Hi, I'd like us to build a small radio-controlled crawler on rubber tracks that shunts parked trailers and caravans. The first buyer is a rental firm: its customers get ten minutes of instruction, leave the thing in the rain and drag it over kerbs. We'd sell about 400 a year. It has to move a 5,500 kg trailer on level hard standing, with up to 300 kg of nose weight on it, at 20 m/min or better, and work for half an hour on a charge. It has to be IP65. The operator walks alongside with a hand remote, up to 10 m away. If the signal drops, the drive must be off within half a second, and the machine must hold still with no power.

The firm's trailers all have the same bracket. It takes a flat steel tongue 70 mm wide and 5 mm thick, and locks with an 8 mm linch pin 147 mm behind the tongue's nose. The tongue's top should sit 280 to 370 mm above the ground, which every jockey wheel in the fleet can reach. Two people lift the machine into a van, so 50 kg is the limit. The van shelf takes 650 x 650 mm and 280 mm of height; a minute's work with a hand tool before stowing is fine.

Building one should cost us no more than 2,800 euros, bought parts included. We're a sheet-metal, welding and machine shop, so remember two things: there's money for five moulds at most, and our deburring tumbler takes nothing longer than 300 mm.

---

**What the trailer asks for**

On hard ground I take rolling resistance as 2% of the weight: 5,500 kg × 9.81 × 0.02 = 1.08 kN. Starts, small edges and turning need more, so I size the drives to reach twice that, 2.16 kN, at least at their peak. The nose weight gives 3 kN downward. The handles must lift the machine, so I load each with 245 N, half of the 50 kg limit.

Grip comes mostly from the trailer. With 300 kg on a 44 kg machine and a friction of 0.8, the tracks can pull 344 × 9.81 × 0.8 = 2.7 kN. More motor than that would only spin the belts.

**Fitting two drives into 650 mm**

A suitable gearmotor with its brake is 70 mm across and 174 mm long. Two end to end would make the machine about 730 mm wide, too much for the shelf. I stagger them: seen from the front, the right one lies across the rear of the body, the left one across the front. The left track unit is then the right one turned half round, with the same pieces throughout, which helps the cost. Width over the covers is 570 mm and length over the treads 552 mm.

The drum axles sit 17 mm from the body's ends and 31 mm above its floor, so a motor of 35 mm radius can't be in line with them. A drum straight on the gearbox's 16 mm shaft would be poor anyway: 1.08 kN at 88 mm from the shoulder gives 236 MPa in a turning shaft. Instead each drive drum runs on a fixed 20 mm axle held in both frame plates, and a pair of spur gears joins it to the gearbox.

**Torque, speed and holding**

The motor gives 1.27 Nm at 3,750 rpm. The gearbox is 30:1 and the gears 45:32, so 42.2:1 in all. At 90% efficiency the drum gets 48 Nm. The belt's pitch radius is 53.8 mm, so each track pulls 0.9 kN and both together 1.8 kN; for starts, edges and turns the motors' 2 Nm peak gives 2.8 kN. The drum moves the belt 338 mm a turn at 89 rpm: 30 m/min on a full battery. A 36:1 gearbox would pull 2.16 kN without the peak, but at the end of the charge, at 36 V, it would make only 18 m/min. The gearbox carries 34 Nm of its rated 60 Nm.

A spring-applied 2 Nm brake on each motor holds 84 Nm at the drum, or 3.1 kN for both tracks. That is more than the grip, so the tracks slide before the brakes slip.

**Tracks that stay on**

The belts are natural rubber, 148 mm wide, with steel cord on the pitch line. The teeth leave a lane 28 mm wide free along each edge. Three waisted acetal rollers per side run on these lanes and carry the lower run. Discs on the drums, two hardened tabs outboard and an HDPE strip inboard keep the belt in line.

The idler has 10 mm of take-up. Driven one way, the tight run passes round it and loads it with twice the belt pull, 1.8 kN at rated torque. Two screws take this, one at each end of the axle, both bearing on a bar that also ties the frame plates together.

The gears sit inside the belt's loop, in a sealed case 26 mm deep with its lid. This keeps the width down, but the belt's inner lane passes 1.5 mm over the case with no drum under it. Three posts hold the case to the frame plate.

**The tower**

The machine steers by running its tracks at different speeds. A rigid coupling would make the trailer fight every turn, and a powered turntable would cost a third drive. The tongue therefore swivels freely on a steel spigot, with a bronze bush and thrust washer. The washer sees 3 kN on about 620 mm², 4.8 MPa of the 20 that bronze bears. Pulling at 2.16 kN, 78 mm above the spanner flats on the spigot's neck, bends it to about 82 MPa; quenched and tempered 42CrMo4 yields at about 650, but the neck's sharp corners need a radius and a fatigue sum.

Battery and switchgear fill the middle of the body up to 183 mm, just under the deck. The tower goes forward of them, over two 6 mm bulkheads whose feet are 11 mm higher than the front gearmotor's top. Standing still, each carries half the nose weight over 178 mm: 1.5 kN × 178 / 4 on a section 64 mm high gives 16 MPa. The full grip, 131 mm above them, can add 7.1 kN to one, as they stand 50 mm apart: 93 MPa of the 190 that 5052-H32 bears.

The tongue's top is 326 mm up. Four set screws hold the spigot in its socket. Backed off, they let the whole tower lift out, and with the handles folded the machine is 241 mm high.

**Body and processes for 400 a year**

Bent sheet side walls would need thick blocks added for threads. An extruded 6063 wall has a ledge for the floor, a rail deep enough for 11 mm of M5 thread and a rebate for the track frame, and one die serves both sides. Wings and drums are extrusions too, one die each. Walls, floor and bulkheads are welded, and the dowel holes are reamed afterwards, when the welds have stopped moving them.

Sheet-metal pieces are laser cut. The end plates are 274 mm wide and fit the tumbler. Moulds go only where shape demands them: one for the belt, one for both side covers and two for the remote's shells. The remote's cell hatch and the aerial window are cut from ABS sheet.

**Power, radio and wiring**

The bought battery is 43.2 V and 17.5 Ah, 756 Wh. At 1,100 W that lasts 41 minutes. Motors, brakes, bearings, seals, contactor and panel parts are bought as well.

An aluminium body would shut the receiver in, so it sits on a plastic window in the front plate, 80 mm wide against a half wave of 62 mm. The stop button and a watchdog break one 12 V rail that feeds the contactor and both brakes. The watchdog opens it 0.2 s after the last good signal.

A tilt sensor on the control board stops the drives and sets the brakes once the machine leans 2° (3.5%) any way, and then lets it drive only back the way it came. A full trailer on that slope pushes with 1.9 kN, less 1.1 kN of rolling resistance; the 0.8 kN left is within the 1.13 kN of grip that 100 kg of nose weight gives. From 30 m/min, though, the 0.3 kN to spare takes about 2 m to stop it, which has to be tested. Back up that slope a full trailer takes 3.0 kN, more than the grip, so there it has to be chocked and towed off. An edge over about 14 mm trips the sensor too, so the 2° have to be tried out.

Both motors are inside the body, so no cable crosses a moving joint or shows outside. Leads from front to rear run between battery and walls, through two clamps a side.

**Assembly and service**

After welding and coating, studs and dowels go into the walls. Each track is built outward from its inner plate: gearmotor, gears, drums, rollers, belt, outer plate, cover. Every fastener that holds a track frame to the body is driven from outside. So are those of the outer plate and outer discs, and a worn belt comes off without opening the body. Battery, deck and wings follow. The end plates close the body last, which presses their gaskets square, and the tower goes in after them.

**Check against the brief**

- 5,500 kg on the level: met by calculation with the full nose weight, with 1.08 kN needed, 1.8 kN available and 2.7 kN of grip; missed below about 100 kg, for want of grip. At 100 kg the tracks grip with 1.13 kN, barely enough and on a guessed friction, and the 2.16 kN for starts takes 231 kg, so this limit has to be tested on wet ground. Are any of the firm's heaviest trailers so light on the nose? Driving backward with less than about 247 kg, it also relies on the bracket to hold the tongue flat.
- 300 kg nose weight: to be tested. Bulkheads, spigot and thrust washer meet it by calculation; the rest of the path down to the rollers needs a load test. The deck beside the socket's screws is the spot I trust least.
- Speed: met by calculation with 30 m/min on a full battery of 50.4 V and about 26 at the nominal 43.2 V; not shown at the end of the charge, where 30 × 36 / 50.4 = 21.4 leaves only 7% for the motors' droop under load. That has to be worked out, and measured with the full trailer.
- Half an hour: met on charge, 41 minutes at 1,100 W; the heat in the closed body is to be measured.
- IP65: to be tested. Gaskets, cords and shaft seals are in place.
- Kerbs: missed. Edges over about 14 mm trip the tilt sensor, and the frames hang 19 mm off the ground; a way over has to be worked out, and the frames and covers have to be tested for being dragged across.
- Ten minutes of instruction: to be tried with new users.
- 10 m of radio range: to be tested.
- Drive off in half a second: the rail opens after 0.2 s; the contactor's and brakes' own delay is to be tested.
- Holding without power: met by calculation on the level; on slopes over about 7%, or 4% at 100 kg of nose weight, a full trailer drags the tracks along, so its own brake has to be set.
- Bracket: met, with a 70 x 5 mm tongue, its nose 147 mm ahead of the pin. The top, at 326 mm, is in range.
- Shelf: met, 570 x 552 x 241 mm with the tower out; the minute for that has to be timed.
- 50 kg: met on estimate. The pieces as drawn add up to about 44 kg, without the skid; to be weighed. Each handle, with its pins and bosses, has to be proved for 490 N: half of 50 kg, doubled for jolts.
- 2,800 euros: not costed; to be done before release. Identical track units, one drum extrusion, the unpowered tower and sheet-cut small parts serve it.
- Moulds and tumbler: met, with four moulds and no tumbled piece over 300 mm; longer ones, such as walls, floor, deck, frame plates and the battery strap's blank, up to 510 mm long, have to be deburred by hand.

Weak spots remain. A full trailer on a 10% ramp needs 5.4 kN for the slope alone, twice the grip; at rated pull about 1.3% is the limit. The tilt sensor stops the machine as it noses onto a ramp; for a trailer pushed down first it acts too late, and a line to the trailer's own brake has to be worked out. The pull acts 321 mm up and the tower stands 106 mm behind the front axle, so even with the full nose weight a forward force above about 1.25 kN would pitch the machine over its front drums unless the bracket holds the tongue flat. A skid ahead of those drums must catch it. For the full grip of 2.7 kN it has to land 138 mm ahead of the axle, 70 mm past the treads, and about 2.3 mm further for each millimetre that it rides above the ground, since the machine leans before it lands. The shelf leaves it 98 mm, and so about 12 mm of clearance; how it gets over higher edges, and a mounting for up to 3.4 kN, have to be worked out. Both needs are missed so far: the model below has neither the skid nor the line to the trailer's brake, and it can't be released without them, the proof of the handles and the other tests named above. On soft ground the belt can rub the gear case, which needs more room or a wear strip. The brakes have no hand release, so until one is added a dead machine has to be lifted away.

design.py (build123d, millimetres) builds the pieces and their assembly, and ends with product, the parts list, where each made piece names the folder of its shop programs. Its other words: bodies: what moves as one, the first standing still; joins: how the copies of a body hold; joints: a tree, each at 0 in the pose drawn; stops: copies that meet at the end of a range; couples: gears, screws, belts and cables; rolls: how it runs on the floor; cables: drawn only; order: each copy with the way it comes from, and how far; show: about six seconds of the product at work; along: threaded on before the wire is fixed; carries: the load of its use; yearly: how many are made in a year; spec: the ratings, loads, sizes and flows of such a product; drives: what moves each axis; tools: tool points with their payload. Part 1 of 4:

FILE: design.py
"""Radio-controlled crawler that shunts trailers of up to 5,500 kg, with its tower and its remote."""

import math
from functools import cache

from build123d import *


# ---- Metric fasteners
PITCH = {3: 0.5, 4: 0.7, 5: 0.8, 6: 1.0, 8: 1.25}
TAP_DRILL = {3: 2.5, 4: 3.3, 5: 4.2, 6: 5.0, 8: 6.8}
CLEAR = {3: 3.4, 4: 4.5, 5: 5.5, 6: 6.6, 8: 9.0}
SINK = 2.24  # head of an ISO 10642 screw, in diameters
POINT = 118  # angle of the drills
STANDOFF_D, BLIND_THREAD, BLIND_HOLE, CLINCH_D = 4.2, 3.2, 4, 4.35  # M3 clinch standoffs; the blind ones as PEM BSOS-M3-6
DOWEL_D, DOWEL_PLAY, PRESS = 6, 0.05, 0.03  # PRESS: by which a spigot is over its H7 hole

# ---- Belts and drums
AXLE_Y, AXLE_Z = 208, 68
BELT_X, BELT_W = 110.5, 148
ROW_PITCH, ROWS, FIRST_ROW = 26, 45, 4  # FIRST_ROW: along the lower run from the idler
BLOCKS = [(0, 50), (62, 99), (111, 148)]  # across the belt; every third row is reversed
BLOCK_H, BLOCK_TOP, BLOCK_FOOT, BLOCK_TAPER = 10, 8, 13, 2
CARCASS_R, LAND_R = 58, 52.5
DRUM_TEETH, TOOTH_PITCH = 26, 13
TOOTH_H, TOOTH_FOOT, TOOTH_TIP, TOOTH_PLAY = 4.5, 7, 4.4, 0.5
LANE_W = 28  # along each edge the belt has no teeth, and the rollers run there
BELT_CORD_D, BELT_CORD_EDGE, NOSE_W = 0.6, 2, 1  # the steel cord is wound on the noses of the mould's core
PITCH_R = DRUM_TEETH * TOOTH_PITCH / (2 * math.pi)
DRUM_X, DRUM_L = 110, 149
RIM_R, HUB_D, HUB_BORE, SPOKE_T, SPOKE_BOSS_D = 45, 48, 38, 3.5, 11
DRUM_PCD, DRUM_SCREWS, DRUM_THREAD = 53, 4, 16
DRIVE_PIN_L, DRIVE_PIN_SET = 20, 8  # four dowels in the gear wheel drive the drum
BEARING_BORE, BEARING_D, BEARING_W, BEARING_SEAT_D = 20, 42, 12, 41.98  # 6004-2RS in an N7 seat
BEARING_SUNK = 4  # the drive drum's first bearing stays clear of the gear wheel's second
DISC_D, DISC_T, DISC_BORE = 123, 4, 31

# ---- Final drive: spur gears in a sealed case packed with grease
MODULE, PRESSURE_ANGLE, BACKLASH, WHEEL_TEETH, PINION_TEETH = 2, 20, 0.1, 45, 32
GEAR_CENTRES = MODULE * (WHEEL_TEETH + PINION_TEETH) / 2
TEETH_X, WHEEL_FACE, PINION_FACE = 117.5, 12, 13
WHEEL_L, WHEEL_HUB_D, WHEEL_BORE, WHEEL_THREAD, PINION_HUB_D, PINION_SCREW_X = 28, 70, 36, 14, 28, 105
HUB_CHAMFER = 2.5  # keeps the pinion's end face inside the shaft's shoulder, clear of the gearbox's nose
CASE_X, LID_T, CASE_H, CASE_FLOOR, CASE_WALL, CASE_GAP, CASE_WAIST = 111, 6, 20, 6, 3, 1, 36
WHEEL_SEAL, PINION_SEAL, SEAL_RELIEF = (WHEEL_HUB_D, 78, 5), (PINION_HUB_D, 35, 4), 2  # bore, outside, width
CASE_SCREW_AT, CASE_POST_R, CASE_POST_ANGLES, CASE_EAR_D = (50, 33), 50, (142, 185, 287), 16  # screws along and across the line of centres; posts about the pinion
CASE_POST_D, CASE_PIN_D, CASE_PIN_L = 16, 10, 14

# ---- Gearmotor: 70 mm planetary gearbox, brushless motor and brake
GEAR_Z, GEAR_RATIO = 80, 30
GEAR_ANGLE = 180 - math.degrees(math.asin((GEAR_Z - AXLE_Z) / GEAR_CENTRES))
GEAR_Y = AXLE_Y + GEAR_CENTRES * math.cos(math.radians(GEAR_ANGLE))
GEAR_D, GEAR_L, MOTOR_L, BRAKE_D, BRAKE_L = 70, 72, 78, 56, 24
GEAR_PILOT_D, GEAR_PILOT_L, GEAR_PCD, GEAR_SHAFT_D, GEAR_SHAFT_L, ROTOR_SHAFT_D = 52, 3, 62, 16, 36, 12
KEY_W, KEY_L, KEY_AT, KEYWAY_R = 5, 25, 22.5, 10.3  # DIN 6885 A 5x5x25
HUB_PLAY = 0.03  # the sun wheel's and the brake's hub are bonded on the motor's shaft with retaining compound
RING_BORE, RING_CORD, RING_GROOVE_W, RING_GROOVE_DEPTH = 78, 2.5, 3.4, 1.9
GEAR_GASKET_T, GEAR_GASKET_GAP, GEAR_GASKET_HOLE, BOLT_SEAL = 0.5, 0.4, 5.2, (5.7, 9, 1)

# ---- Track frames
FRAME_T, INNER_X, OUTER_X, OUTER_R = 6, 94, 264, 47
FRAME_GAP = OUTER_X - INNER_X - FRAME_T
SPIGOT_D, SPIGOT_L, SPIGOT_HOLE, COLLAR_D, COLLAR_SEAT, RING_SEAT_D, END_THREAD = 14, 5.5, 14.2, 28, 2, 25, 22
CAP_T, AXLE_PLAY, END_FLOAT = 5.5, 0.04, 0.5  # drums and rollers float so far on their axles, and no screw loads their bearings
FORK_W, FORK_RECESS, FORK_PLAY = 20, 2.5, 0.15  # two grooves in the idler's collar ride on the lips of the inner plate's fork
SKIRT_Y, SKIRT_Z, FRAME_TOP_GAP = 185, 19, 0.3
FRAME_STUDS = [(side * 180, z) for side in (-1, 1) for z in (55, 100)]  # hold the frame's ends to the wall
FRAME_DOWELS, FRAME_DOWEL_L = [(-60, 41.5), (60, 41.5)], 14
SPACERS, SPACER_AF = [(-72, 100), (72, 100), (-45, 58), (45, 58)], 19
ROLLER_YS, ROLLER_D, ROLLER_WAIST_D, ROLLER_BORE, ROLLER_X, ROLLER_L, ROLLER_LAND = (-84, 0, 84), 45, 33, 20, 106.5, 156, 30
ROLLER_Z = AXLE_Z - LAND_R + ROLLER_D / 2
ROLLER_BEARING, ROLLER_SEAT_D, ROLLER_COLLAR_D, SHIM = (12, 28, 8), 27.92, 16, (12, 18, 1)  # 6001-2RS; bore, outside, width
ROLLER_AXLE_D, TIE_THREAD = ROLLER_BEARING[0], 16
OUTER_WINDOWS = [((144, 68), (64, 36)), ((0, 84), (76, 32))]  # for lightness
SLACKEN, TIGHTEN, SLOT_PLAY = 7.5, 2.5, 0.3  # the idler's take-up, from where it stands
BAR_Y, BAR_T, BAR_H, BAR_END, BAR_SCREW_Z, BAR_NOSE_X, BAR_NOSE_H = -130, 15, 24, (22, 48), 18, 278.5, 16
JACK_X, JACK_L, JACK_WAY, JACK_WINDOW = 271.5, 80, 9.5, (24, 32)  # the outer adjuster, set by spanner with the side cover off
SETTER_X, SETTER_L, SETTER_WAY, SETTER_THREAD = 102.5, 70, 7, 23  # the inner one, set by a key between end plate and guide disc

# ---- Side covers and belt guides
COVER_R, COVER_WALL, COVER_DEPTH, COVER_RIM, COVER_DRAFT = 51, 2.5, 21, 8.5, 2
DOME_R, DOME_FOOT, CROWN_R, PANEL_R, PANEL_SUNK = 44, 10.5, 17, 12.5, 2
COVER_SCREWS, COVER_SEAT, COVER_WELL_D, COVER_BOSS = (196, 82), 8.5, 11, (14.5, 11.5)
TAB_Y, TAB_T, TAB_TOP, TAB_SHOULDER, TAB_FOOT, TAB_SCREW_ZS = 127, 2, 145, 121, 93, (99, 109)
TAB_STEM, TAB_FLAT, TAB_WING, TAB_ANGLE, TAB_BEND_R = 11, 12, 6.4, 25, 3
HOOD_W, HOOD_H, HOOD_DEPTH = 32, 14, 12
STRIP_L, STRIP_T, STRIP_H, STRIP_TOP, STRIP_SCREW_YS, STRIP_SCREW_Z = 338, 8, 21, 143, (-150, 0, 150), 130
STRIP_SUNK, STRIP_THREAD = 1, 6.2

# ---- Body
BODY_L, BODY_X, WALL_T, WALL_FOOT, WALL_STEP, WALL_TOP = 450, 100, 5, 23, 126, 190
RAIL_X, RAIL_LIP, RAIL_FOOT_X, RAIL_T, RAIL_THREAD, LEDGE_X, LEDGE_H = 75, 4, 84, 17, 11, 85, 9
CORD_X, CORD_D, CORD_GROOVE = 79, 3, (3.6, 2.3)  # inboard of the deck's screws
FLOOR_Z, FLOOR_T, DECK_T, PLATE_T = 33, 4, 3, 6
DECK_Z = WALL_TOP + DECK_T
PLATE_Z, PLATE_W = DECK_Z + PLATE_T, 184
BULKHEAD_T, BULKHEAD_OFFSET, BULKHEAD_FOOT = 6, 25, 126
WING_X, WING_TIP_X, WING_TIP_Z, WING_T, WING_L = 80, 136, 174, 3, 452
WING_CENTRE, WING_R, LIP_T, WING_LEG_Z = (84, 126), 76.5, 3.5, 181
FLUTES, FIRST_FLUTE, FLUTE_STEP, FLUTE_W, FLUTE_DEPTH = 7, 17, 3.6, 1.6, 0.8  # first and step in degrees
DECK_SCREW_X, HANDLE_Y, SOCKET_Y, SOCKET_SCREW_OFFSET = 85.5, 198, -102, 28.5
DECK_SCREW_YS = (-HANDLE_Y, SOCKET_Y - SOCKET_SCREW_OFFSET, SOCKET_Y + SOCKET_SCREW_OFFSET, HANDLE_Y)
END_T, END_TOP, EAR_PROUD, EAR_FOOT = 3, 197, 1.5, 172.5
END_SCREWS, END_THREAD_L = [(92.5, 186), (90.5, 41.5)], 14
GASKET_T, GASKET_GAP, GASKET_BAND, GASKET_RING = 2, 1.2, 7, (4.3, 6)  # closed-cell EPDM, drawn down to rings round the screws
END_Y = BODY_L / 2 + GASKET_GAP
FACE_Y = END_Y + END_T
FILM_T, OVERLAY, OVERLAY_Z, LABEL, LABEL_Y = 0.5, (150, 75), 145.5, (146, 50), 141

# ---- Handles
HANDLE_PLATE_L, HANDLE_SPAN, HANDLE_D, HANDLE_TOP, HANDLE_BEND_R = 56, 100, 9, 254, 13.5
BOSS_D, BOSS_H, BOSS_POCKET_D, BOSS_POCKET = 32, 14, 20, 6
POST_D, POST_H, POST_PILOT_D, POST_PILOT, POST_STUD, POST_SLOT = 16, 13, 12, 3, 16, 10
POST_Z = PLATE_Z + BOSS_H
PIVOT_H, PIVOT_D, PIVOT_L, LEG_END, LEG_CHAMFER = 8, 3, 16, 4.5, 2.6
PAD_D, PAD_T, PAD_SQUEEZE, PAD_POCKET_D, POST_FLOOR = 6, 5, 0.7, 6.2, 2.9
PAD_SEAT = PIVOT_H - LEG_END + PAD_SQUEEZE - PAD_T

# ---- Socket and tower
SOCKET_PLATE_L, RIB_L, RIB_H, RIB_T, RIB_OFFSET, RIB_CHAMFER = 122, 152, 11, 4, 57, 5
SOCKET_D, SOCKET_BORE, SOCKET_TOP, SOCKET_FLOOR, SOCKET_PILOT_D, SOCKET_SCREW_Z = 60, 50, 241, 201, 40, 234
TOWER_H, TONGUE_T = 125, 5
TONGUE_Z = SOCKET_FLOOR + TOWER_H - TONGUE_T
PLUG_D, PLUG_GROOVE_D, GROOVE_W, NECK_D, NECK_AF = 49.8, 44, 6, 28, 25
TOWER_D, TOWER_FOOT, BEAD_Z, KEEPER_Z = 51, 251, 262, 256.5
BUSH_BORE, BUSH_D, BUSH_L, BUSH_TOP, THRUST_T, NOSE_D, JOURNAL_Z = 34, 38, 46, 310, 3, 13, 259
BUSH_GRIP, BUSH_PLAY = 0.08, 0.2  # pressing the bush in takes a third of the play
TONGUE_W, TONGUE_BACK, TONGUE_NOSE, TONGUE_NOSE_R, TONGUE_HOLE = 70, 39, 96, 19, 14
TAIL_Y, TAIL_R, PIN_D, LUG_W, LUG_BACK, LUG_Z = 51, 13, 8, 48, 36, 309.5
PIN_L, PIN_HEAD, LOOP_R, LOOP_WIRE, LOOP_H = 41, (12, 13, 12), 22.5, 2.5, 8

# ---- Front panel
PANEL_X, PORT_Z, STOP_Z, LAMP_X, LAMP_D = 41.5, 156, 90.5, -3, 5
PORT_D, POWER_D, STOP_D = 22, 12, 16  # threaded barrels
GAUGE, GAUGE_BODY, GAUGE_SCREW_X, GAUGE_T = (55, 31), (37, 24.5, 22), 22.5, 3
GAUGE_GASKET_T, M3_WASHER = 1.2, (3.2, 7, 0.5)
STOP_COLLAR, STOP_TRAVEL, PORT_FLANGE, NUT_T = 5, 3, 2, 3
SEAL_T, SEAL_GAP, SEAL_OUTSIDE = 1, 0.8, {POWER_D: 17, STOP_D: 23}  # flat seals under the panel's parts
AERIAL_Z, AERIAL_WINDOW, RECEIVER = 126, (80, 24), (36, 22, 6)  # the opening is wider than half a wave at 2.4 GHz, 62 mm
WINDOW_R, WINDOW_PLAY, WINDOW_LAP, WINDOW_FLANGE, WINDOW_LEAD = 3, 0.3, 3, 2, 0.5
REAR_LAMP_Z, VENT_Z, VENT_D, VENT_L = 182, 54, 12, 10

# ---- Battery and electrics
CELL_D, CELL_PITCH, CELL_GRID, BATTERY, BMS_T, BATTERY_Y = 18.4, 19, (6, 5), (138, 118, 99), 7, 13
BATTERY_SOCKET, BATTERY_SOCKET_X = (14, 40, 24), -60
TRAY_T, TRAY_H, FOAM_T, FOAM_FITTED, FOAM = 2, 25, 4, 3, (96, 110)
STRAP_W, STRAP_FOOT, STRAP_STUDS, BATTERY_PLAY = 100, 20, (70, 142), 0.5
TRAY_Z = FLOOR_Z + FLOOR_T
BATTERY_Z = TRAY_Z + TRAY_T + FOAM_FITTED
STRAP_H = BATTERY[2] + BMS_T + 2 * FOAM_FITTED + TRAY_T
STRAP_TOP = TRAY_Z + TRAY_T + STRAP_H
CONTACTOR_Y, FUSE_Y, SWITCHGEAR_SCREW_X = 22, -25, 31
CONTACTOR, FUSE_HOLDER, SWITCHGEAR_FOOT = (46, 34, 30), (50, 22, 22), 3
CHARGE_UNIT, CHARGE_UNIT_X, CHARGE_UNIT_Y, CHARGE_SCREW_X = (24, 16, 12), 25, -48, 18  # the charging lead's fuse and diode
RESISTOR, RESISTOR_CORE, RESISTOR_HOLES, RESISTOR_Y = (66, 48, 26), 27, (35, 37), 196
CLAMP_BASE, CLAMP_LOOP, CLAMP_T, CLAMP_YS, CLAMP_Z = 22, (16, 14), 1.5, (-20, 45), 119
BOARD_T = 1.6
DRIVE_BOARD, DRIVE_HOLES, DRIVE_X, DRIVE_Z, DRIVE_LIFT = (78, 112), (68, 102), 41, 122, 3
HEAT_PAD, HEAT_PAD_Y = (62, 26), 7
DRIVE_PLUGS = {"supply": (19.5, 38.5), "phases": (-13, 38.5), "sensors": (34, -22), "link": (34, 6), "resistor": (21, -51)}
CONTROL_BOARD, CONTROL_HOLES, CONTROL_Z, CONTROL_LIFT = (144, 50), (134, 40), 155, 6
CONTROL_PLUGS = {"left link": (-54, 20), "rear lamp": (-40, 20), "supply": (-29, 20), "coil": (-8, 20), "right link": (52, 20),
                 "stop": (-47, -19), "charger": (-34, -20), "front lamp": (-16, -20), "receiver": (4, -20), "gauge": (30, -20), "button": (43, -20)}
PLUG_HEIGHTS, SIGNAL_PLUG_H = {"supply": 28, "phases": 28, "resistor": 10}, 7
CONTROL_PLUG_HEIGHTS = {"stop": 11, "gauge": 10, "charger": 6, "front lamp": 6, "rear lamp": 6, "button": 4.5}
CONTROL_Y = SOCKET_Y - BULKHEAD_OFFSET - BULKHEAD_T / 2 - CONTROL_LIFT

# ---- Remote, drawn face up with the rim of each shell at z = 0
REMOTE, REMOTE_BULGE, REMOTE_CORNER, REMOTE_WALL, REMOTE_DRAFT = (150, 80), 7, 5, 2.2, 1.5
FACE_Z, GRIP_H, FRONT_BEVEL, BACK_Z, BACK_BEVEL = 23, 1.5, (4.5, 3.5), -10, (8, 4.4)  # bevels: depth, inset
STEP_Z, STEP_INSET = 18.5, 0.9
REMOTE_SEAL_T, REMOTE_SEAL_GAP, FOIL_T = 1, 0.7, 0.2  # closed-cell foam under rim, hatch and stick; clear foil over keys and display
REMOTE_FACE, KEYS, KEY_D = (120, 68), [(-46, 14.5), (-45, -19), (31, 21)], 12
DISPLAY_AT, DISPLAY = (-11.5, -15), (26, 16)
STICK_AT, STICK_D, STICK_FLANGE_D, STICK_EAR, STICK_EAR_Z, STICK_PIVOT_Z, STICK_SLOT = (32, -10), 44, 49, 20.5, 13, 11, (20, 7)
REMOTE_STOP_X, REMOTE_STOP_Z, REMOTE_STOP_D, REMOTE_STOP_FLAT, REMOTE_STOP_L = -38, 9.5, 12, 5.2, 18
REMOTE_COLLAR_D, REMOTE_BEZEL, REMOTE_NECK_D, REMOTE_HEAD = 22, (13.2, 18, 1.5), 13, (19, 3)
SHELL_SCREWS, SHELL_BOSS_D, SHELL_BOSS_Z, SHELL_PILOT, SHELL_WELL_D, PILOT_D = (126, 49), 6.4, 7, 1, 7.4, 2.4
REMOTE_BOARD_Z, REMOTE_BOARD_HOLES = 11, [(-54, -2), (-33, -27.5), (17, 27)]
REMOTE_BOARD = [(-59, -32), (6, -32), (6, 15), (40, 15), (40, 33), (-23, 33), (-23, 20), (-59, 20)]
REMOTE_PLUGS, REMOTE_PLUG_H = {"cells": (-55, 14), "stop": (-33, 14), "stick": (13, 19)}, 6  # under the board
HOLDER_AT, HOLDER, CELL_GAP, LEAD_HOLE = (-26, -6), (53, 25, 12), 11.5, (-4, -14)
HATCH, HATCH_T, HATCH_SCREW_Y, HATCH_PAD_D, POCKET_WALL, INSERT = (62, 48), 2, 18.5, 6, 2, (3, 4, 4)
POCKET_PLAY, POCKET_CORNER, POCKET_FILLET = 1.3, 1.5, POCKET_WALL / 2  # the holder stands clear of the fillets
REMOTE_TILT, REMOTE_X, REMOTE_Y = 26, -188.5, -300.7


# ---- Shared sketches and features

def broken(points):
    """Corners of an outline; a third number chamfers that corner."""
    out = []
    for before, (u, v, *size), after in zip(points[-1:] + points, points, points[1:] + points[:1]):
        for other in (before, after) if size else ():
            share = size[0] / math.dist((u, v), other[:2])
            out.append((u + (other[0] - u) * share, v + (other[1] - v) * share))
        if not size:
            out.append((u, v))
    return out


def outline(points, plane=Plane.XY):
    with BuildSketch(plane) as sketch:
        with BuildLine():
            Polyline(broken(points), close=True)
        make_face()
    return sketch.sketch


def polar(r, degrees, centre=(0, 0)):
    return centre[0] + r * math.cos(math.radians(degrees)), centre[1] + r * math.sin(math.radians(degrees))


def both_sides(half):
    """An outline from its right half."""
    return half + [(-u, *rest) for u, *rest in half[::-1]]


def corners(size, centre=(0, 0)):
    return [(centre[0] + i * size[0] / 2, centre[1] + j * size[1] / 2) for j in (-1, 1) for i in (-1, 1)]


def drilled_depth(size, depth):
    return depth + 3 * PITCH[size]


@cache
def tapped_hole(size, depth):
    """A blind metric thread from z = 0 down, with the drill's run-out under it."""
    r, bottom = TAP_DRILL[size] / 2, -drilled_depth(size, depth)
    point = bottom - r / math.tan(math.radians(POINT / 2))
    with BuildPart() as hole:
        revolve(outline([(0, 0), (size / 2, 0), (size / 2, -depth), (r, -depth), (r, bottom), (0, point)], Plane.XZ), Axis.Z)
    return hole.part


def pin_hole(d, depth):
    """A blind hole for a dowel from z = 0 down, with its lead-in and the drill's point."""
    with BuildPart() as hole:
        revolve(outline([(0, 0), (d / 2 + 0.3, 0), (d / 2, -0.3), (d / 2, -depth), (0, -depth - d / 2 / math.tan(math.radians(POINT / 2)))], Plane.XZ), Axis.Z)
    return hole.part


def end_faces(start, end):
    return Locations(Pos(0, 0, start) * Rot(180, 0, 0), Pos(0, 0, end))


def ring_section(bore, outside, length, edge=0.3):
    return [(bore / 2, 0, edge), (outside / 2, 0, edge), (outside / 2, length, edge), (bore / 2, length, edge)]


def boss_roots(part, places, r, above):
    """The edges at which bosses of about that radius meet their shell."""
    return [edge for edge in part.edges() if any(all(abs(math.dist((p.X, p.Y), place[:2]) - r) < 0.4 and p.Z > above for p in edge.positions([0, 0.25, 0.5, 0.75, 1])) for place in places)]


UP = (Align.CENTER, Align.CENTER, Align.MIN)
DOWN = (Align.CENTER, Align.CENTER, Align.MAX)


# ---- Body

def wall_section():
    """The side wall's extrusion: a rebate for the track frame, a ledge for the floor, a rail for the deck."""
    low, high, ledge, rail = INNER_X - WALL_T, BODY_X - WALL_T, FLOOR_Z + FLOOR_T, WALL_TOP - RAIL_T
    near, far, groove = CORD_X - CORD_GROOVE[0] / 2, CORD_X + CORD_GROOVE[0] / 2, WALL_TOP - CORD_GROOVE[1]
    return [(low, WALL_FOOT, 0.5), (INNER_X, WALL_FOOT, 0.5), (INNER_X, WALL_STEP), (BODY_X, WALL_STEP), (BODY_X, WALL_TOP),
            (far, WALL_TOP), (far, groove), (near, groove), (near, WALL_TOP), (RAIL_X, WALL_TOP, 0.5), (RAIL_X, WALL_TOP - RAIL_LIP), (RAIL_FOOT_X, rail), (high, rail, 3),
            (high, WALL_STEP + 11), (low, WALL_STEP + 8), (low, ledge + LEDGE_H + 2), (LEDGE_X, ledge + LEDGE_H), (LEDGE_X, ledge), (low, ledge)]


WALL_STUDS = [*SPACERS, *FRAME_STUDS]
RAIL_HOLE_YS = sorted({side * y for y in DECK_SCREW_YS for side in (1, -1)})  # one wall serves both sides
GEAR_HOLE_D = GEAR_D + 1


def make_side_wall():
    with BuildPart() as wall:
        extrude(outline(wall_section(), Plane.XZ), BODY_L / 2, both=True)
        with BuildSketch(Plane.YZ):
            with Locations((GEAR_Y, GEAR_Z)):
                Circle(GEAR_HOLE_D / 2)
            with Locations(*WALL_STUDS):
                Circle(8 / 2)
            with Locations(*FRAME_DOWELS):
                Circle(DOWEL_D / 2)
        extrude(amount=BODY_X, mode=Mode.SUBTRACT)
        with Locations(*[Pos(BODY_X, y, STRIP_SCREW_Z) * Rot(0, 90, 0) for y in STRIP_SCREW_YS]):
            add(tapped_hole(4, STRIP_THREAD), mode=Mode.SUBTRACT)
        with Locations(*[(DECK_SCREW_X, y, WALL_TOP) for y in RAIL_HOLE_YS]):
            add(tapped_hole(5, RAIL_THREAD), mode=Mode.SUBTRACT)
        with Locations(*[Pos(x, end * BODY_L / 2, z) * Rot(-90 * end, 0, 0) for x, z in END_SCREWS for end in (1, -1)]):
            add(tapped_hole(4, END_THREAD_L), mode=Mode.SUBTRACT)
    return wall.part


RESISTOR_STUDS = [(side * DRIVE_X + end * RESISTOR_HOLES[0] / 2, RESISTOR_Y + end * RESISTOR_HOLES[1] / 2) for side in (1, -1) for end in (1, -1)]


def make_floor():  # also the heat sink of the braking resistors
    with BuildPart() as floor:
        with BuildSketch():
            Rectangle(2 * (INNER_X - WALL_T), BODY_L)
            with Locations(*corners(STRAP_STUDS, (0, BATTERY_Y))):
                Circle(5 / 2, mode=Mode.SUBTRACT)
            with Locations(*RESISTOR_STUDS):
                Circle(4 / 2, mode=Mode.SUBTRACT)
        extrude(amount=FLOOR_T)
    return floor.part


def make_bulkhead():
    x, rail = BODY_X - WALL_T, WALL_TOP - RAIL_T
    half = [(LEDGE_X, BULKHEAD_FOOT), (LEDGE_X, WALL_STEP + 8), (x, WALL_STEP + 14), (x, rail, 4), (RAIL_FOOT_X - 0.5, rail),
            (RAIL_X - 0.5, WALL_TOP - RAIL_LIP), (RAIL_X - 0.5, WALL_TOP)]
    with BuildPart() as bulkhead:
        extrude(outline(both_sides(half)), BULKHEAD_T, dir=(0, 0, 1))
        with Locations(*corners(CONTROL_HOLES, (0, CONTROL_Z))):
            Hole(STANDOFF_D / 2)
    return bulkhead.part


def make_deck():
    with BuildPart() as deck:
        with BuildSketch():
            Rectangle(2 * BODY_X, BODY_L)
            with Locations(*[(side * DECK_SCREW_X, y) for side in (1, -1) for y in DECK_SCREW_YS]):
                Circle(CLEAR[5] / 2, mode=Mode.SUBTRACT)
        extrude(amount=DECK_T)
    return deck.part


def on_wing(x, r):
    return x, WING_CENTRE[1] + math.sqrt(r ** 2 - (x - WING_CENTRE[0]) ** 2)


def wing_section():
    top, slot, leg, hem = PLATE_Z + LIP_T, PLATE_W / 2 + 0.5, BODY_X + 0.3, WING_TIP_X - WING_T
    under = WING_R - WING_T
    with BuildSketch() as section:
        with BuildLine():
            Polyline(on_wing(leg + WING_T, under), (leg + WING_T, WING_LEG_Z), (leg, WING_LEG_Z), (leg, DECK_Z), (slot, DECK_Z),
                     (slot, PLATE_Z), (WING_X, PLATE_Z), (WING_X, top), (slot - 1, top), on_wing(slot + 2, WING_R))
            RadiusArc(on_wing(slot + 2, WING_R), on_wing(WING_TIP_X, WING_R), WING_R)
            Polyline(on_wing(WING_TIP_X, WING_R), (WING_TIP_X, WING_TIP_Z), (hem, WING_TIP_Z), on_wing(hem, under))
            RadiusArc(on_wing(hem, under), on_wing(leg + WING_T, under), -under)
        make_face()
        fillet(section.vertices().group_by(Axis.Y)[0] + section.vertices().group_by(Axis.X)[0], 1)
        fillet([v for v in section.vertices() if abs(math.dist((v.X, v.Y), WING_CENTRE) - under) < 0.01], 1)
        with Locations(WING_CENTRE), PolarLocations(WING_R, FLUTES, 90 - FIRST_FLUTE, -FLUTE_STEP * FLUTES):
            RectangleRounded(2 * FLUTE_DEPTH, FLUTE_W, 0.5, mode=Mode.SUBTRACT)
    return section.sketch


def make_right_wing():
    with BuildPart() as wing:
        extrude(Plane.XZ * wing_section(), WING_L / 2, both=True)
        with Locations(*[(DECK_SCREW_X, y, PLATE_Z) for y in DECK_SCREW_YS]):
            Hole(CLEAR[5] / 2, 2 * LIP_T)
    return wing.part


def make_left_wing():
    with BuildPart() as wing:
        add(mirror(make_right_wing(), Plane.YZ, mode=Mode.PRIVATE))
    return wing.part


END_HOLES = [(side * x, z) for x, z in END_SCREWS for side in (1, -1)]


def end_outline():
    """The end plates' outline, with the ears that close the wings."""
    r, tip = WING_R + EAR_PROUD, WING_TIP_X + 1
    with BuildSketch() as plate:
        with BuildLine():
            Polyline((0, FLOOR_Z), (BODY_X, FLOOR_Z), (BODY_X, EAR_FOOT), (tip, EAR_FOOT), on_wing(tip, r))
            RadiusArc(on_wing(tip, r), on_wing(WING_X + 1, r), -r)
            Polyline(on_wing(WING_X + 1, r), (WING_X - 1, END_TOP), (0, END_TOP))
            mirror(about=Plane.YZ)
        make_face()
        fillet([v for v in plate.vertices() if abs(v.X) > 1], 2)
        with Locations(*END_HOLES):
            Circle(CLEAR[4] / 2, mode=Mode.SUBTRACT)
    return plate.sketch


PANEL_HOLES = [(-PANEL_X, PORT_Z, PORT_D + 0.3), (PANEL_X, PORT_Z, POWER_D + 0.3), (LAMP_X, PORT_Z, LAMP_D + 0.2)]


def make_front_plate():
    with BuildPart() as plate:
        with BuildSketch():
            add(end_outline())
            for x, z, d in [*PANEL_HOLES, (-PANEL_X, STOP_Z, STOP_D + 0.3)]:
                with Locations((x, z)):
                    Circle(d / 2, mode=Mode.SUBTRACT)
            with Locations((PANEL_X, STOP_Z)):
                Rectangle(GAUGE_BODY[0] + 0.4, GAUGE_BODY[1] + 0.4, mode=Mode.SUBTRACT)
                with GridLocations(2 * GAUGE_SCREW_X, 0, 2, 1):
                    Circle(CLEAR[3] / 2, mode=Mode.SUBTRACT)
            with Locations((0, AERIAL_Z)):  # the receiver looks out through a plastic window and the overlay
                RectangleRounded(*AERIAL_WINDOW, WINDOW_R, mode=Mode.SUBTRACT)
        extrude(amount=END_T)
    return plate.part


def window_outline(more):
    with BuildSketch() as window:
        RectangleRounded(AERIAL_WINDOW[0] + 2 * more, AERIAL_WINDOW[1] + 2 * more, WINDOW_R + more)
    return window.sketch


def make_aerial_window():  # fills the front plate's opening flush under the overlay; its flange is bonded with elastic MS polymer sealant
    with BuildPart() as window:
        extrude(window_outline(WINDOW_LAP), WINDOW_FLANGE)
        extrude(window_outline(-WINDOW_PLAY), WINDOW_FLANGE + END_T)
        chamfer(window.edges().group_by(Axis.Z)[-1], WINDOW_LEAD)
    return window.part


DRIVE_POSTS = [place for side in (1, -1) for place in corners(DRIVE_HOLES, (side * DRIVE_X, DRIVE_Z))]


def make_rear_plate():  # also the heat sink of the drive boards
    with BuildPart() as plate:
        with BuildSketch():
            add(end_outline())
            with Locations(*DRIVE_POSTS):
                Circle(STANDOFF_D / 2, mode=Mode.SUBTRACT)
            with Locations((0, REAR_LAMP_Z)):
                Circle((LAMP_D + 0.2) / 2, mode=Mode.SUBTRACT)
            with Locations((0, VENT_Z)):
                Circle((VENT_D + 0.3) / 2, mode=Mode.SUBTRACT)
        extrude(amount=END_T)
    return plate.part


def make_end_gasket():
    window = [(LEDGE_X - 1, FLOOR_Z + GASKET_BAND, 6), (LEDGE_X - 1, DECK_Z - GASKET_BAND, 6)]
    with BuildPart() as gasket:
        with BuildSketch():
            with Locations((0, (FLOOR_Z + DECK_Z) / 2)):
                RectangleRounded(2 * BODY_X - 1, DECK_Z - FLOOR_Z, 2)
            add(outline(both_sides(window)), mode=Mode.SUBTRACT)
            with Locations(*END_HOLES):
                Circle(GASKET_RING[1] / 2, mode=Mode.SUBTRACT)
        extrude(amount=GASKET_T)
    return gasket.part


def make_deck_cord():  # the end gaskets press on its ends
    with BuildPart() as cord:
        Cylinder(CORD_D / 2, BODY_L)
    return cord.part


def make_overlay():
    with BuildPart() as film:
        with BuildSketch():
            with Locations((0, OVERLAY_Z)):
                RectangleRounded(*OVERLAY, 2)
            for x, z, d in PANEL_HOLES:
                with Locations((x, z)):
                    Circle(d / 2, mode=Mode.SUBTRACT)
        extrude(amount=FILM_T)
    return film.part


def make_label():
    with BuildPart() as film:
        with BuildSketch():
            RectangleRounded(*LABEL, 2)
        extrude(amount=FILM_T)
    return film.part


# ---- Handles

def make_handle_plate():
    with BuildPart() as plate:
        with BuildSketch():
            RectangleRounded(PLATE_W, HANDLE_PLATE_L, 2)
            with GridLocations(HANDLE_SPAN, 0, 2, 1):
                Circle(BOSS_POCKET_D / 2, mode=Mode.SUBTRACT)
            with GridLocations(2 * DECK_SCREW_X, 0, 2, 1):
                Circle(CLEAR[5] / 2, mode=Mode.SUBTRACT)
        extrude(amount=PLATE_T)
    return plate.part


BOSS_OUTSIDE = [(BOSS_POCKET_D / 2, 0), (BOSS_D / 2 + 1.5, 0), (BOSS_D / 2 + 1.5, 0.5), (BOSS_D / 2, 2.5),  # the weld's bead is drawn as a foot
                (BOSS_D / 2, BOSS_H, 0.5), (POST_PILOT_D / 2 + 0.1, BOSS_H)]
BOSS_SEAT = BOSS_H - POST_PILOT - 0.5


def make_handle_boss():
    inside = [(POST_PILOT_D / 2 + 0.1, BOSS_SEAT), (CLEAR[8] / 2, BOSS_SEAT), (CLEAR[8] / 2, BOSS_POCKET), (BOSS_POCKET_D / 2, BOSS_POCKET)]
    with BuildPart() as boss:
        revolve(outline(BOSS_OUTSIDE + inside, Plane.XZ), Axis.Z)
    return boss.part


POST_RELIEF_D, POST_RELIEF = 6.2, 3
POST_OUTSIDE = [(0, -POST_STUD), (4, -POST_STUD, 0.9), (4, -POST_PILOT - POST_RELIEF), (POST_RELIEF_D / 2, -POST_PILOT - POST_RELIEF),
                (POST_RELIEF_D / 2, -POST_PILOT), (POST_PILOT_D / 2, -POST_PILOT), (POST_PILOT_D / 2, 0), (POST_D / 2, 0), (POST_D / 2, POST_H, 0.5), (0, POST_H)]
POST_SILL = PIVOT_H - HANDLE_D / 2


def make_handle_post():
    """The slot opens toward -y; its round sill stops the folded handle."""
    with BuildPart() as post:
        revolve(outline(POST_OUTSIDE, Plane.XZ), Axis.Z)
        with Locations((0, 0, POST_FLOOR)):
            Cylinder(POST_SLOT / 2, POST_H, align=UP, mode=Mode.SUBTRACT)
            Hole(PAD_POCKET_D / 2, POST_FLOOR - PAD_SEAT)  # for the pad that holds the handle
        with BuildSketch(Plane.XZ), Locations((0, POST_SILL + POST_H)):
            SlotOverall(2 * POST_H, POST_SLOT, rotation=90)
        extrude(amount=POST_D, mode=Mode.SUBTRACT)
        with Locations(Pos(0, 0, PIVOT_H) * Rot(0, 90, 0)):
            Hole(PIVOT_D / 2)
    return post.part


HANDLE_RISE, HANDLE_EYE = HANDLE_TOP - HANDLE_D / 2 - POST_Z - PIVOT_H, PIVOT_D + 0.2


def make_handle():
    half = HANDLE_SPAN / 2
    with BuildPart() as handle:
        with BuildLine(Plane.XZ) as path:
            FilletPolyline((-half, -LEG_END), (-half, HANDLE_RISE), (half, HANDLE_RISE), (half, -LEG_END), radius=HANDLE_BEND_R)
        with BuildSketch(Plane.XY.offset(-LEG_END)), Locations((-half, 0)):
            Circle(HANDLE_D / 2)
        sweep(path=path.line)
        chamfer(handle.edges().group_by(Axis.Z)[0], LEG_CHAMFER)
        with Locations(Rot(0, 90, 0)):
            Hole(HANDLE_EYE / 2)
    return handle.part


def make_handle_pad():
    with BuildPart() as pad:
        Cylinder(PAD_D / 2, PAD_T, align=UP)
    return pad.part


# ---- Socket and tower

def make_socket_plate():
    with BuildPart() as plate:
        with BuildSketch():
            RectangleRounded(PLATE_W, SOCKET_PLATE_L, 2)
            Circle(SOCKET_PILOT_D / 2 + 0.15, mode=Mode.SUBTRACT)
            with GridLocations(2 * DECK_SCREW_X, 2 * SOCKET_SCREW_OFFSET, 2, 2):
                Circle(CLEAR[5] / 2, mode=Mode.SUBTRACT)
        extrude(amount=PLATE_T)
    return plate.part


def make_socket_rib():
    with BuildPart() as rib:
        extrude(outline(both_sides([(RIB_L / 2, 0), (RIB_L / 2, RIB_H, RIB_CHAMFER)])), RIB_T, dir=(0, 0, 1))
    return rib.part


SOCKET_H, SOCKET_SEAT, SOCKET_PILOT = SOCKET_TOP - PLATE_Z, SOCKET_FLOOR - PLATE_Z, PLATE_T - 0.5
SOCKET_OUTSIDE = [(0, -SOCKET_PILOT), (SOCKET_PILOT_D / 2, -SOCKET_PILOT, 0.5), (SOCKET_PILOT_D / 2, 0),
                  (SOCKET_D / 2 + 4, 0), (SOCKET_D / 2 + 4, 1), (SOCKET_D / 2, 4.5), (SOCKET_D / 2, SOCKET_H, 0.5)]  # the weld's bead is drawn as a foot
SOCKET_INSIDE = [(SOCKET_BORE / 2, SOCKET_H, 0.5), (SOCKET_BORE / 2, SOCKET_SEAT), (0, SOCKET_SEAT)]


def make_socket():
    with BuildPart() as socket:
        revolve(outline(SOCKET_OUTSIDE + SOCKET_INSIDE, Plane.XZ), Axis.Z)
        with Locations(*[Pos(0, 0, SOCKET_SCREW_Z - PLATE_Z) * Rot(0, 0, turn) * Rot(0, 90, 0) for turn in (0, 90)]):
            Hole(8 / 2)
    return socket.part


PLUG_H, NECK_TOP, SHOULDER_H = SOCKET_TOP - SOCKET_FLOOR, TOWER_FOOT - SOCKET_FLOOR - 2, TONGUE_Z - THRUST_T - SOCKET_FLOOR
SPIGOT_H = TOWER_H - 2
PLUG_GROOVE_Z, JOURNAL_D = SOCKET_SCREW_Z - SOCKET_FLOOR, BUSH_BORE - BUSH_PLAY
SPIGOT_OUTSIDE = [(0, 0), (PLUG_D / 2, 0, 1), (PLUG_D / 2, PLUG_H, 1), (JOURNAL_D / 2, PLUG_H + 1), (JOURNAL_D / 2, SHOULDER_H, 1),
                  (NOSE_D / 2, SHOULDER_H), (NOSE_D / 2, SPIGOT_H, 1), (0, SPIGOT_H)]
SPIGOT_GROOVES = [((PLUG_GROOVE_Z - GROOVE_W / 2, PLUG_GROOVE_Z + GROOVE_W / 2), PLUG_GROOVE_D),  # for the socket's screws
                  ((PLUG_H + 1, JOURNAL_Z - SOCKET_FLOOR), NECK_D)]  # the neck; the keeper screw catches under the journal
FLAT_H = 6


def make_spigot():
    with BuildPart() as spigot:
        revolve(outline(SPIGOT_OUTSIDE, Plane.XZ), Axis.Z)
        with BuildSketch(Plane.XZ):
            for (foot, top), d in SPIGOT_GROOVES:
                with Locations((d / 2, foot)):
                    Rectangle(GROOVE_W, top - foot, align=(Align.MIN, Align.MIN))
        revolve(axis=Axis.Z, mode=Mode.SUBTRACT)
        with Locations((0, 0, NECK_TOP)), GridLocations(0, NECK_AF + FLAT_H, 1, 2):  # spanner flats
            Box(NECK_D, FLAT_H, FLAT_H, align=DOWN, mode=Mode.SUBTRACT)
    return spigot.part


SLEEVE_H, BEAD_H, BUSH_SEAT = TONGUE_Z - TOWER_FOOT, BEAD_Z - TOWER_FOOT, BUSH_TOP - TOWER_FOOT
SLEEVE_OUTSIDE = [(TOWER_D / 2 - 0.5, 0, 0.8), (TOWER_D / 2 - 0.5, BEAD_H - 1.5), (TOWER_D / 2 + 0.5, BEAD_H - 0.5), (TOWER_D / 2 + 0.5, BEAD_H + 0.5),
                  (TOWER_D / 2, BEAD_H + 2.5), (TOWER_D / 2, SLEEVE_H)]
SLEEVE_INSIDE = [(BUSH_BORE / 2 + 0.5, SLEEVE_H), (BUSH_BORE / 2 + 0.5, BUSH_SEAT), (BUSH_D / 2, BUSH_SEAT), (BUSH_D / 2, 0, 0.8)]


def make_tower_sleeve():
    with BuildPart() as sleeve:
        revolve(outline(SLEEVE_OUTSIDE + SLEEVE_INSIDE, Plane.XZ), Axis.Z)
        with Locations(Pos(0, 0, KEEPER_Z - TOWER_FOOT) * Rot(0, 90, 0)):
            Cylinder(6 / 2, TOWER_D, align=UP, mode=Mode.SUBTRACT)
    return sleeve.part


BUSH_SECTION = ring_section(BUSH_BORE, BUSH_D + BUSH_GRIP, BUSH_L, 0.5)
THRUST_SECTION = ring_section(NOSE_D + 0.2, BUSH_BORE - 2, THRUST_T)


def make_tower_bush():
    with BuildPart() as bush:
        revolve(outline(BUSH_SECTION, Plane.XZ), Axis.Z)
    return bush.part


def make_thrust_washer():
    with BuildPart() as washer:
        revolve(outline(THRUST_SECTION, Plane.XZ), Axis.Z)
    return washer.part


def make_tongue():
    half, nose = TONGUE_W / 2, (0, TONGUE_NOSE_R - TONGUE_NOSE)
    flank_r = (nose[1] ** 2 + half ** 2 - TONGUE_NOSE_R ** 2) / (2 * (half - TONGUE_NOSE_R))  # tangent to side and nose
    meet = polar(TONGUE_NOSE_R, math.degrees(math.atan2(nose[1], flank_r - half)), nose)
    with BuildPart() as tongue:
        with BuildSketch() as sketch:
            with BuildLine():
                RadiusArc((0, -TONGUE_NOSE), meet, -TONGUE_NOSE_R)
                RadiusArc(meet, (half, 0), -flank_r)
                Polyline((half, 0), (half, TONGUE_BACK), (TAIL_R, TONGUE_BACK), (TAIL_R, TAIL_Y))
                RadiusArc((TAIL_R, TAIL_Y), (0, TAIL_Y + TAIL_R), -TAIL_R)
                mirror(about=Plane.YZ)
            make_face()
            fillet([v for v in sketch.vertices() if abs(v.Y - TONGUE_BACK) < 0.01], 3)
            Circle(TONGUE_HOLE / 2, mode=Mode.SUBTRACT)
            with Locations((0, TAIL_Y)):
                Circle(PIN_D / 2 + 0.25, mode=Mode.SUBTRACT)
        extrude(amount=TONGUE_T)
    return tongue.part


def make_tongue_lug():
    with BuildPart() as lug:
        with BuildSketch() as sketch:
            with Locations((0, LUG_BACK)):
                Rectangle(LUG_W, TOWER_D / 2 - 3, align=(Align.CENTER, Align.MAX))
                SlotCenterToCenter(2 * (TAIL_Y - LUG_BACK), 2 * TAIL_R, rotation=90)
            fillet([v for v in sketch.vertices() if abs(v.Y - LUG_BACK) < 0.01], 3)
            Circle(TOWER_D / 2, mode=Mode.SUBTRACT)
            with Locations((0, TAIL_Y)):
                Circle(PIN_D / 2 + 0.25, mode=Mode.SUBTRACT)
        extrude(amount=TONGUE_T)
    return lug.part


def make_linch_pin():  # DIN 11023, 8 mm
    with BuildPart() as pin:
        Box(*PIN_HEAD, align=UP)
        fillet(pin.edges().filter_by(Axis.Z), 3)
        chamfer(pin.edges().group_by(Axis.Z)[-1], 1)
        Cylinder(PIN_D / 2, PIN_L, align=DOWN)
        chamfer(pin.edges().group_by(Axis.Z)[0], 0.8)
        with Locations(Pos(0, 0, LOOP_H - 0.4) * Rot(0, 90, 0)):
            Hole(LOOP_WIRE / 2 + 0.5)
    return pin.part


def make_pin_ring():
    with BuildPart() as ring:
        with Locations(Pos(0, 0, -LOOP_R) * Rot(90, 0, 0)):
            Torus(LOOP_R, LOOP_WIRE / 2)
    return ring.part


# ---- Track units

def along_belt(s):
    """A place on the pitch line, s from the start of the lower run: x runs along the belt and y into the loop."""
    run, bend = 2 * AXLE_Y, math.pi * PITCH_R
    half, s = divmod(s % (2 * (run + bend)), run + bend)
    turn = max(s - run, 0) / PITCH_R
    return Rot(0, 0, 180 * half) * Pos(min(s, run) - AXLE_Y, 0) * Rot(0, 0, math.degrees(turn)) * Pos(0, -PITCH_R)

def make_block(start, end):
    """A tread block, its foot sunk 1 into the carcass; ends that face a gap slope."""
    foot, top = PITCH_R - CARCASS_R + 1, PITCH_R - CARCASS_R - BLOCK_H
    first, last = start - BLOCK_TAPER * (start > 0), end + BLOCK_TAPER * (end < BELT_W)
    with BuildPart() as block:
        extrude(outline(both_sides([(BLOCK_TOP / 2, top), (BLOCK_FOOT / 2, foot)])), BELT_W, dir=(0, 0, 1))
        extrude(outline([(top, start), (top, end), (foot, last), (foot, first)], Plane.YZ), BLOCK_FOOT, both=True, mode=Mode.INTERSECT)
    return block.part


@cache
def make_belt_cord():  # 96 turns of steel cord on the pitch line, drawn as a band
    with BuildPart() as cord:
        with BuildSketch(Plane.XY.offset(BELT_CORD_EDGE)):
            SlotCenterToCenter(2 * AXLE_Y, 2 * PITCH_R + BELT_CORD_D)
            SlotCenterToCenter(2 * AXLE_Y, 2 * PITCH_R - BELT_CORD_D, mode=Mode.SUBTRACT)
        extrude(amount=BELT_W - 2 * BELT_CORD_EDGE)
    return cord.part


@cache
def make_belt():
    land, places = PITCH_R - LAND_R, [FIRST_ROW + k * TOOTH_PITCH for k in range(ROWS * ROW_PITCH // TOOTH_PITCH)]
    tooth = outline(both_sides([(TOOTH_FOOT / 2, land - 0.5), (TOOTH_FOOT / 2, land), (TOOTH_TIP / 2, land + TOOTH_H)]))
    nose = outline(both_sides([(NOSE_W / 2, BELT_CORD_D / 4), (NOSE_W / 2, land + 0.5)]))
    rows = [[make_block(a, b) for a, b in BLOCKS], [make_block(BELT_W - b, BELT_W - a) for a, b in BLOCKS]]
    with BuildPart() as belt:
        with BuildSketch():
            SlotCenterToCenter(2 * AXLE_Y, 2 * CARCASS_R)
            SlotCenterToCenter(2 * AXLE_Y, 2 * LAND_R, mode=Mode.SUBTRACT)
            add([along_belt(s + TOOTH_PITCH / 2) * nose for s in places], mode=Mode.SUBTRACT)
        extrude(amount=BELT_W)
        with BuildSketch(Plane.XY.offset(LANE_W)):
            add([along_belt(s) * tooth for s in places])
        extrude(amount=BELT_W - 2 * LANE_W, dir=(0, 0, 1))
        add([along_belt(FIRST_ROW + k * ROW_PITCH) * block for k in range(ROWS) for block in rows[k % 3 == 0]])
        add(make_belt_cord(), mode=Mode.SUBTRACT)
    return belt.part


DRUM_SCREW_ANGLES = [45 + k * 360 / DRUM_SCREWS for k in range(DRUM_SCREWS)]
DRUM_HOLES = [polar(DRUM_PCD / 2, angle) for angle in DRUM_SCREW_ANGLES]
DRIVE_DRUM_L, DRIVE_PIN_DEPTH = DRUM_L - WHEEL_L, DRIVE_PIN_L - DRIVE_PIN_SET + 2


@cache
def drum_section():  # one extrusion for all four drums
    root, mouth, floor = LAND_R - TOOTH_H - TOOTH_PLAY, TOOTH_FOOT / 2 + TOOTH_PLAY, TOOTH_TIP / 2 + TOOTH_PLAY / 2
    groove = outline([(root, -floor), (LAND_R, -mouth), (LAND_R + 1, -mouth), (LAND_R + 1, mouth), (LAND_R, mouth), (root, floor)])
    with BuildSketch() as section:
        Circle(LAND_R - 0.05)
        Circle(RIM_R, mode=Mode.SUBTRACT)
        Circle(HUB_D / 2)
        for angle in DRUM_SCREW_ANGLES[:DRUM_SCREWS // 2]:
            Rectangle(2 * RIM_R + 2, SPOKE_T, rotation=angle)
        with Locations(*DRUM_HOLES):
            Circle(SPOKE_BOSS_D / 2)
        fillet([v for v in section.vertices() if abs(math.hypot(v.X, v.Y) - RIM_R) < 0.01 and abs(v.Y) > 1], 3)
        Circle(HUB_BORE / 2, mode=Mode.SUBTRACT)
        with PolarLocations(0, DRUM_TEETH):
            add(groove, mode=Mode.SUBTRACT)
    return section.sketch


def bearing_seat(depth=BEARING_W):
    """The room for a 6004 from z = 0 down, with its lead-in."""
    r = BEARING_SEAT_D / 2
    with BuildPart() as seat:
        revolve(outline([(0, 0), (r + 0.5, 0), (r, -0.5), (r, -depth), (0, -depth)], Plane.XZ), Axis.Z)
    return seat.part


def make_drum(length):
    with BuildPart() as drum:
        extrude(drum_section(), length, dir=(0, 0, 1))
        with end_faces(0, length):
            add(bearing_seat(), mode=Mode.SUBTRACT)
        with Locations(*[(x, y, length) for x, y in DRUM_HOLES]):
            add(tapped_hole(5, DRUM_THREAD), mode=Mode.SUBTRACT)
    return drum.part


def make_idler_drum():
    with BuildPart() as drum:
        add(make_drum(DRUM_L))
        with Locations(Rot(180, 0, 0)), Locations(*DRUM_HOLES):
            add(tapped_hole(5, DRUM_THREAD), mode=Mode.SUBTRACT)
    return drum.part


def make_drive_drum():
    with BuildPart() as drum:
        add(make_drum(DRIVE_DRUM_L))
        with Locations(Rot(180, 0, 0)):
            add(bearing_seat(BEARING_W + BEARING_SUNK), mode=Mode.SUBTRACT)
        with Locations(Rot(180, 0, 0)), Locations(*DRUM_HOLES):
            add(pin_hole(DOWEL_D + DOWEL_PLAY, DRIVE_PIN_DEPTH), mode=Mode.SUBTRACT)
    return drum.part


def tip_r(teeth):
    return MODULE * (teeth / 2 + 1)


def gear_section(teeth):
    """Involute teeth as the hob cuts them, one of them on +x."""
    pitch, angle = MODULE * teeth / 2, math.radians(PRESSURE_ANGLE)
    base, root, form = pitch * math.cos(angle), pitch - 1.25 * MODULE, pitch - 0.9 * MODULE

    def flank(r):
        roll = math.acos(base / r)
        return polar(r, math.degrees((math.pi * MODULE / 2 - BACKLASH) / (2 * pitch) + math.tan(angle) - angle - math.tan(roll) + roll))

    points = [flank(form + (tip_r(teeth) + 0.2 - form) * k / 4) for k in range(5)]
    foot = polar(root, math.degrees(math.asin((points[0][1] + 0.3 * MODULE) / root)))
    with BuildSketch() as tooth:
        with BuildLine():
            side = Spline(*points)
            TangentArc(points[0], foot, tangent=-(side % 0))
            Line(points[-1], (points[-1][0], 0))
            Line(foot, (root - MODULE, 0))
            mirror(about=Plane.XZ)
        make_face()
    with BuildSketch() as gear:
        Circle(root + 0.05)
        with PolarLocations(0, teeth):
            add(tooth.sketch)
    return gear.sketch


DRUM_SPIN = math.degrees(FIRST_ROW / PITCH_R) - 90  # a groove under the belt's first tooth
PINION_SPIN = (GEAR_ANGLE + 180 + (GEAR_ANGLE - DRUM_SPIN) * WHEEL_TEETH / PINION_TEETH) % (360 / PINION_TEETH) - 180 / PINION_TEETH  # in mesh, with its set screw on top
WHEEL_FROM, WHEEL_THREADS = TEETH_X - DRUM_X, [polar(DRUM_PCD / 2, angle + 180 / DRUM_SCREWS) for angle in DRUM_SCREW_ANGLES]
WHEEL_TO = WHEEL_FROM + WHEEL_FACE


def wheel_section(stock=0):
    """Stock is left for grinding, on the seals' lands and in the bearing seats."""
    hub, tip, seat = WHEEL_HUB_D / 2 + stock, tip_r(WHEEL_TEETH), BEARING_SEAT_D / 2 - stock
    return [(hub, 0, 1), (hub, WHEEL_FROM), (tip, WHEEL_FROM, 0.8), (tip, WHEEL_TO, 0.8), (hub, WHEEL_TO), (hub, WHEEL_L, 1),
            (seat, WHEEL_L, 0.5), (seat, WHEEL_L - BEARING_W), (WHEEL_BORE / 2, WHEEL_L - BEARING_W), (WHEEL_BORE / 2, BEARING_W), (seat, BEARING_W), (seat, 0, 0.5)]


def make_gear_wheel():  # runs on two bearings of its own, so that the drum comes off with the case shut
    with BuildPart() as wheel:
        revolve(outline(wheel_section(), Plane.XZ), Axis.Z)
        extrude(gear_section(WHEEL_TEETH), WHEEL_L, dir=(0, 0, 1), mode=Mode.INTERSECT)
        with Locations(Rot(180, 0, 0)), Locations(*WHEEL_THREADS):
            add(tapped_hole(5, WHEEL_THREAD), mode=Mode.SUBTRACT)
        with Locations(*[(x, y, WHEEL_L) for x, y in DRUM_HOLES]):
            add(pin_hole(DOWEL_D, DRIVE_PIN_SET + 1), mode=Mode.SUBTRACT)
    return wheel.part


PINION_X = INNER_X - GEAR_GASKET_GAP + GEAR_PILOT_L  # its hub stops on the shaft's shoulder
PINION_FROM, PINION_SCREW_Z, PINION_BORE = TEETH_X - PINION_X, PINION_SCREW_X - PINION_X, GEAR_SHAFT_D + 0.02
PINION_L = PINION_FROM + PINION_FACE


def pinion_section(stock=0):
    """Stock is left for grinding, on the seal's land and in the bore."""
    hub, tip, bore = PINION_HUB_D / 2 + stock, tip_r(PINION_TEETH), PINION_BORE / 2 - stock
    return [(hub, 0, HUB_CHAMFER), (hub, PINION_FROM), (tip, PINION_FROM, 0.8), (tip, PINION_L, 0.8), (bore, PINION_L, 0.5), (bore, 0, 1)]


def make_pinion():
    with BuildPart() as pinion:
        revolve(outline(pinion_section(), Plane.XZ), Axis.Z)
        extrude(gear_section(PINION_TEETH), PINION_L, dir=(0, 0, 1), mode=Mode.INTERSECT)
        Box(KEYWAY_R, KEY_W, PINION_L, align=(Align.MIN, Align.CENTER, Align.MIN), mode=Mode.SUBTRACT)
        with Locations(Pos(0, 0, PINION_SCREW_Z) * Rot(-90, 0, 0)):
            Cylinder(5 / 2, PINION_HUB_D, align=UP, mode=Mode.SUBTRACT)
    return pinion.part


# The gear case and its lid are drawn about the wheel's axis.
CASE_PINION = polar(GEAR_CENTRES, GEAR_ANGLE)
CASE_ROOMS = [((0, 0), tip_r(WHEEL_TEETH) + CASE_GAP), (CASE_PINION, tip_r(PINION_TEETH) + CASE_GAP)]
CASE_POSTS = [polar(CASE_POST_R, angle, CASE_PINION) for angle in CASE_POST_ANGLES]
CASE_SCREWS = [polar(CASE_SCREW_AT[1], GEAR_ANGLE + turn, polar(CASE_SCREW_AT[0], GEAR_ANGLE)) for turn in (90, -90)]
CASE_DEPTH, CASE_PIN_DEPTH, CASE_PIN_HOLE = CASE_H - CASE_FLOOR, CASE_PIN_L - LID_T + 1, CASE_PIN_D + AXLE_PLAY
LID_SEALS = [((0, 0), WHEEL_SEAL), (CASE_PINION, PINION_SEAL)]


def case_blank(seals):
    """Both gears' circles and their tangents, an ear for each post, and the opening behind each seal."""
    square = math.degrees(math.acos((CASE_ROOMS[0][1] - CASE_ROOMS[1][1]) / GEAR_CENTRES))
    with BuildSketch() as blank:
        for centre, r in CASE_ROOMS:
            with Locations(centre):
                Circle(r + CASE_WALL)
        add(outline([polar(r + CASE_WALL, GEAR_ANGLE + side * square, centre) for side in (-1, 1) for centre, r in CASE_ROOMS[::-side]]))
        rim = blank.face().outer_wire()
        for angle in CASE_POST_ANGLES:
            with Locations(polar(CASE_POST_R / 2, angle, CASE_PINION)):
                SlotCenterToCenter(CASE_POST_R, CASE_EAR_D, rotation=angle)
        fillet([v for v in blank.vertices() if rim.distance_to(v) < 0.01 and any(math.dist((v.X, v.Y), post) < CASE_EAR_D for post in CASE_POSTS)], 3)
        for centre, (bore, _, _) in seals:
            with Locations(centre):
                Circle((bore + SEAL_RELIEF) / 2, mode=Mode.SUBTRACT)
    return blank.sketch


def seal_seat(size):
    """The room for a shaft seal from z = 0 down, with its lead-in."""
    _, outside, width = size
    with BuildPart() as seat:
        revolve(outline([(0, 0), (outside / 2 + 0.5, 0), (outside / 2, -0.5), (outside / 2, -width), (0, -width)], Plane.XZ), Axis.Z)
    return seat.part


def make_case_lid():
    with BuildPart() as lid:
        extrude(case_blank(LID_SEALS), LID_T, dir=(0, 0, 1))
        for centre, size in LID_SEALS:
            with Locations((*centre, LID_T)):
                add(seal_seat(size), mode=Mode.SUBTRACT)
        with Locations(*CASE_POSTS):
            Hole(CASE_PIN_HOLE / 2)
        with Locations(*CASE_SCREWS):
            Hole(4 / 2)
    return lid.part
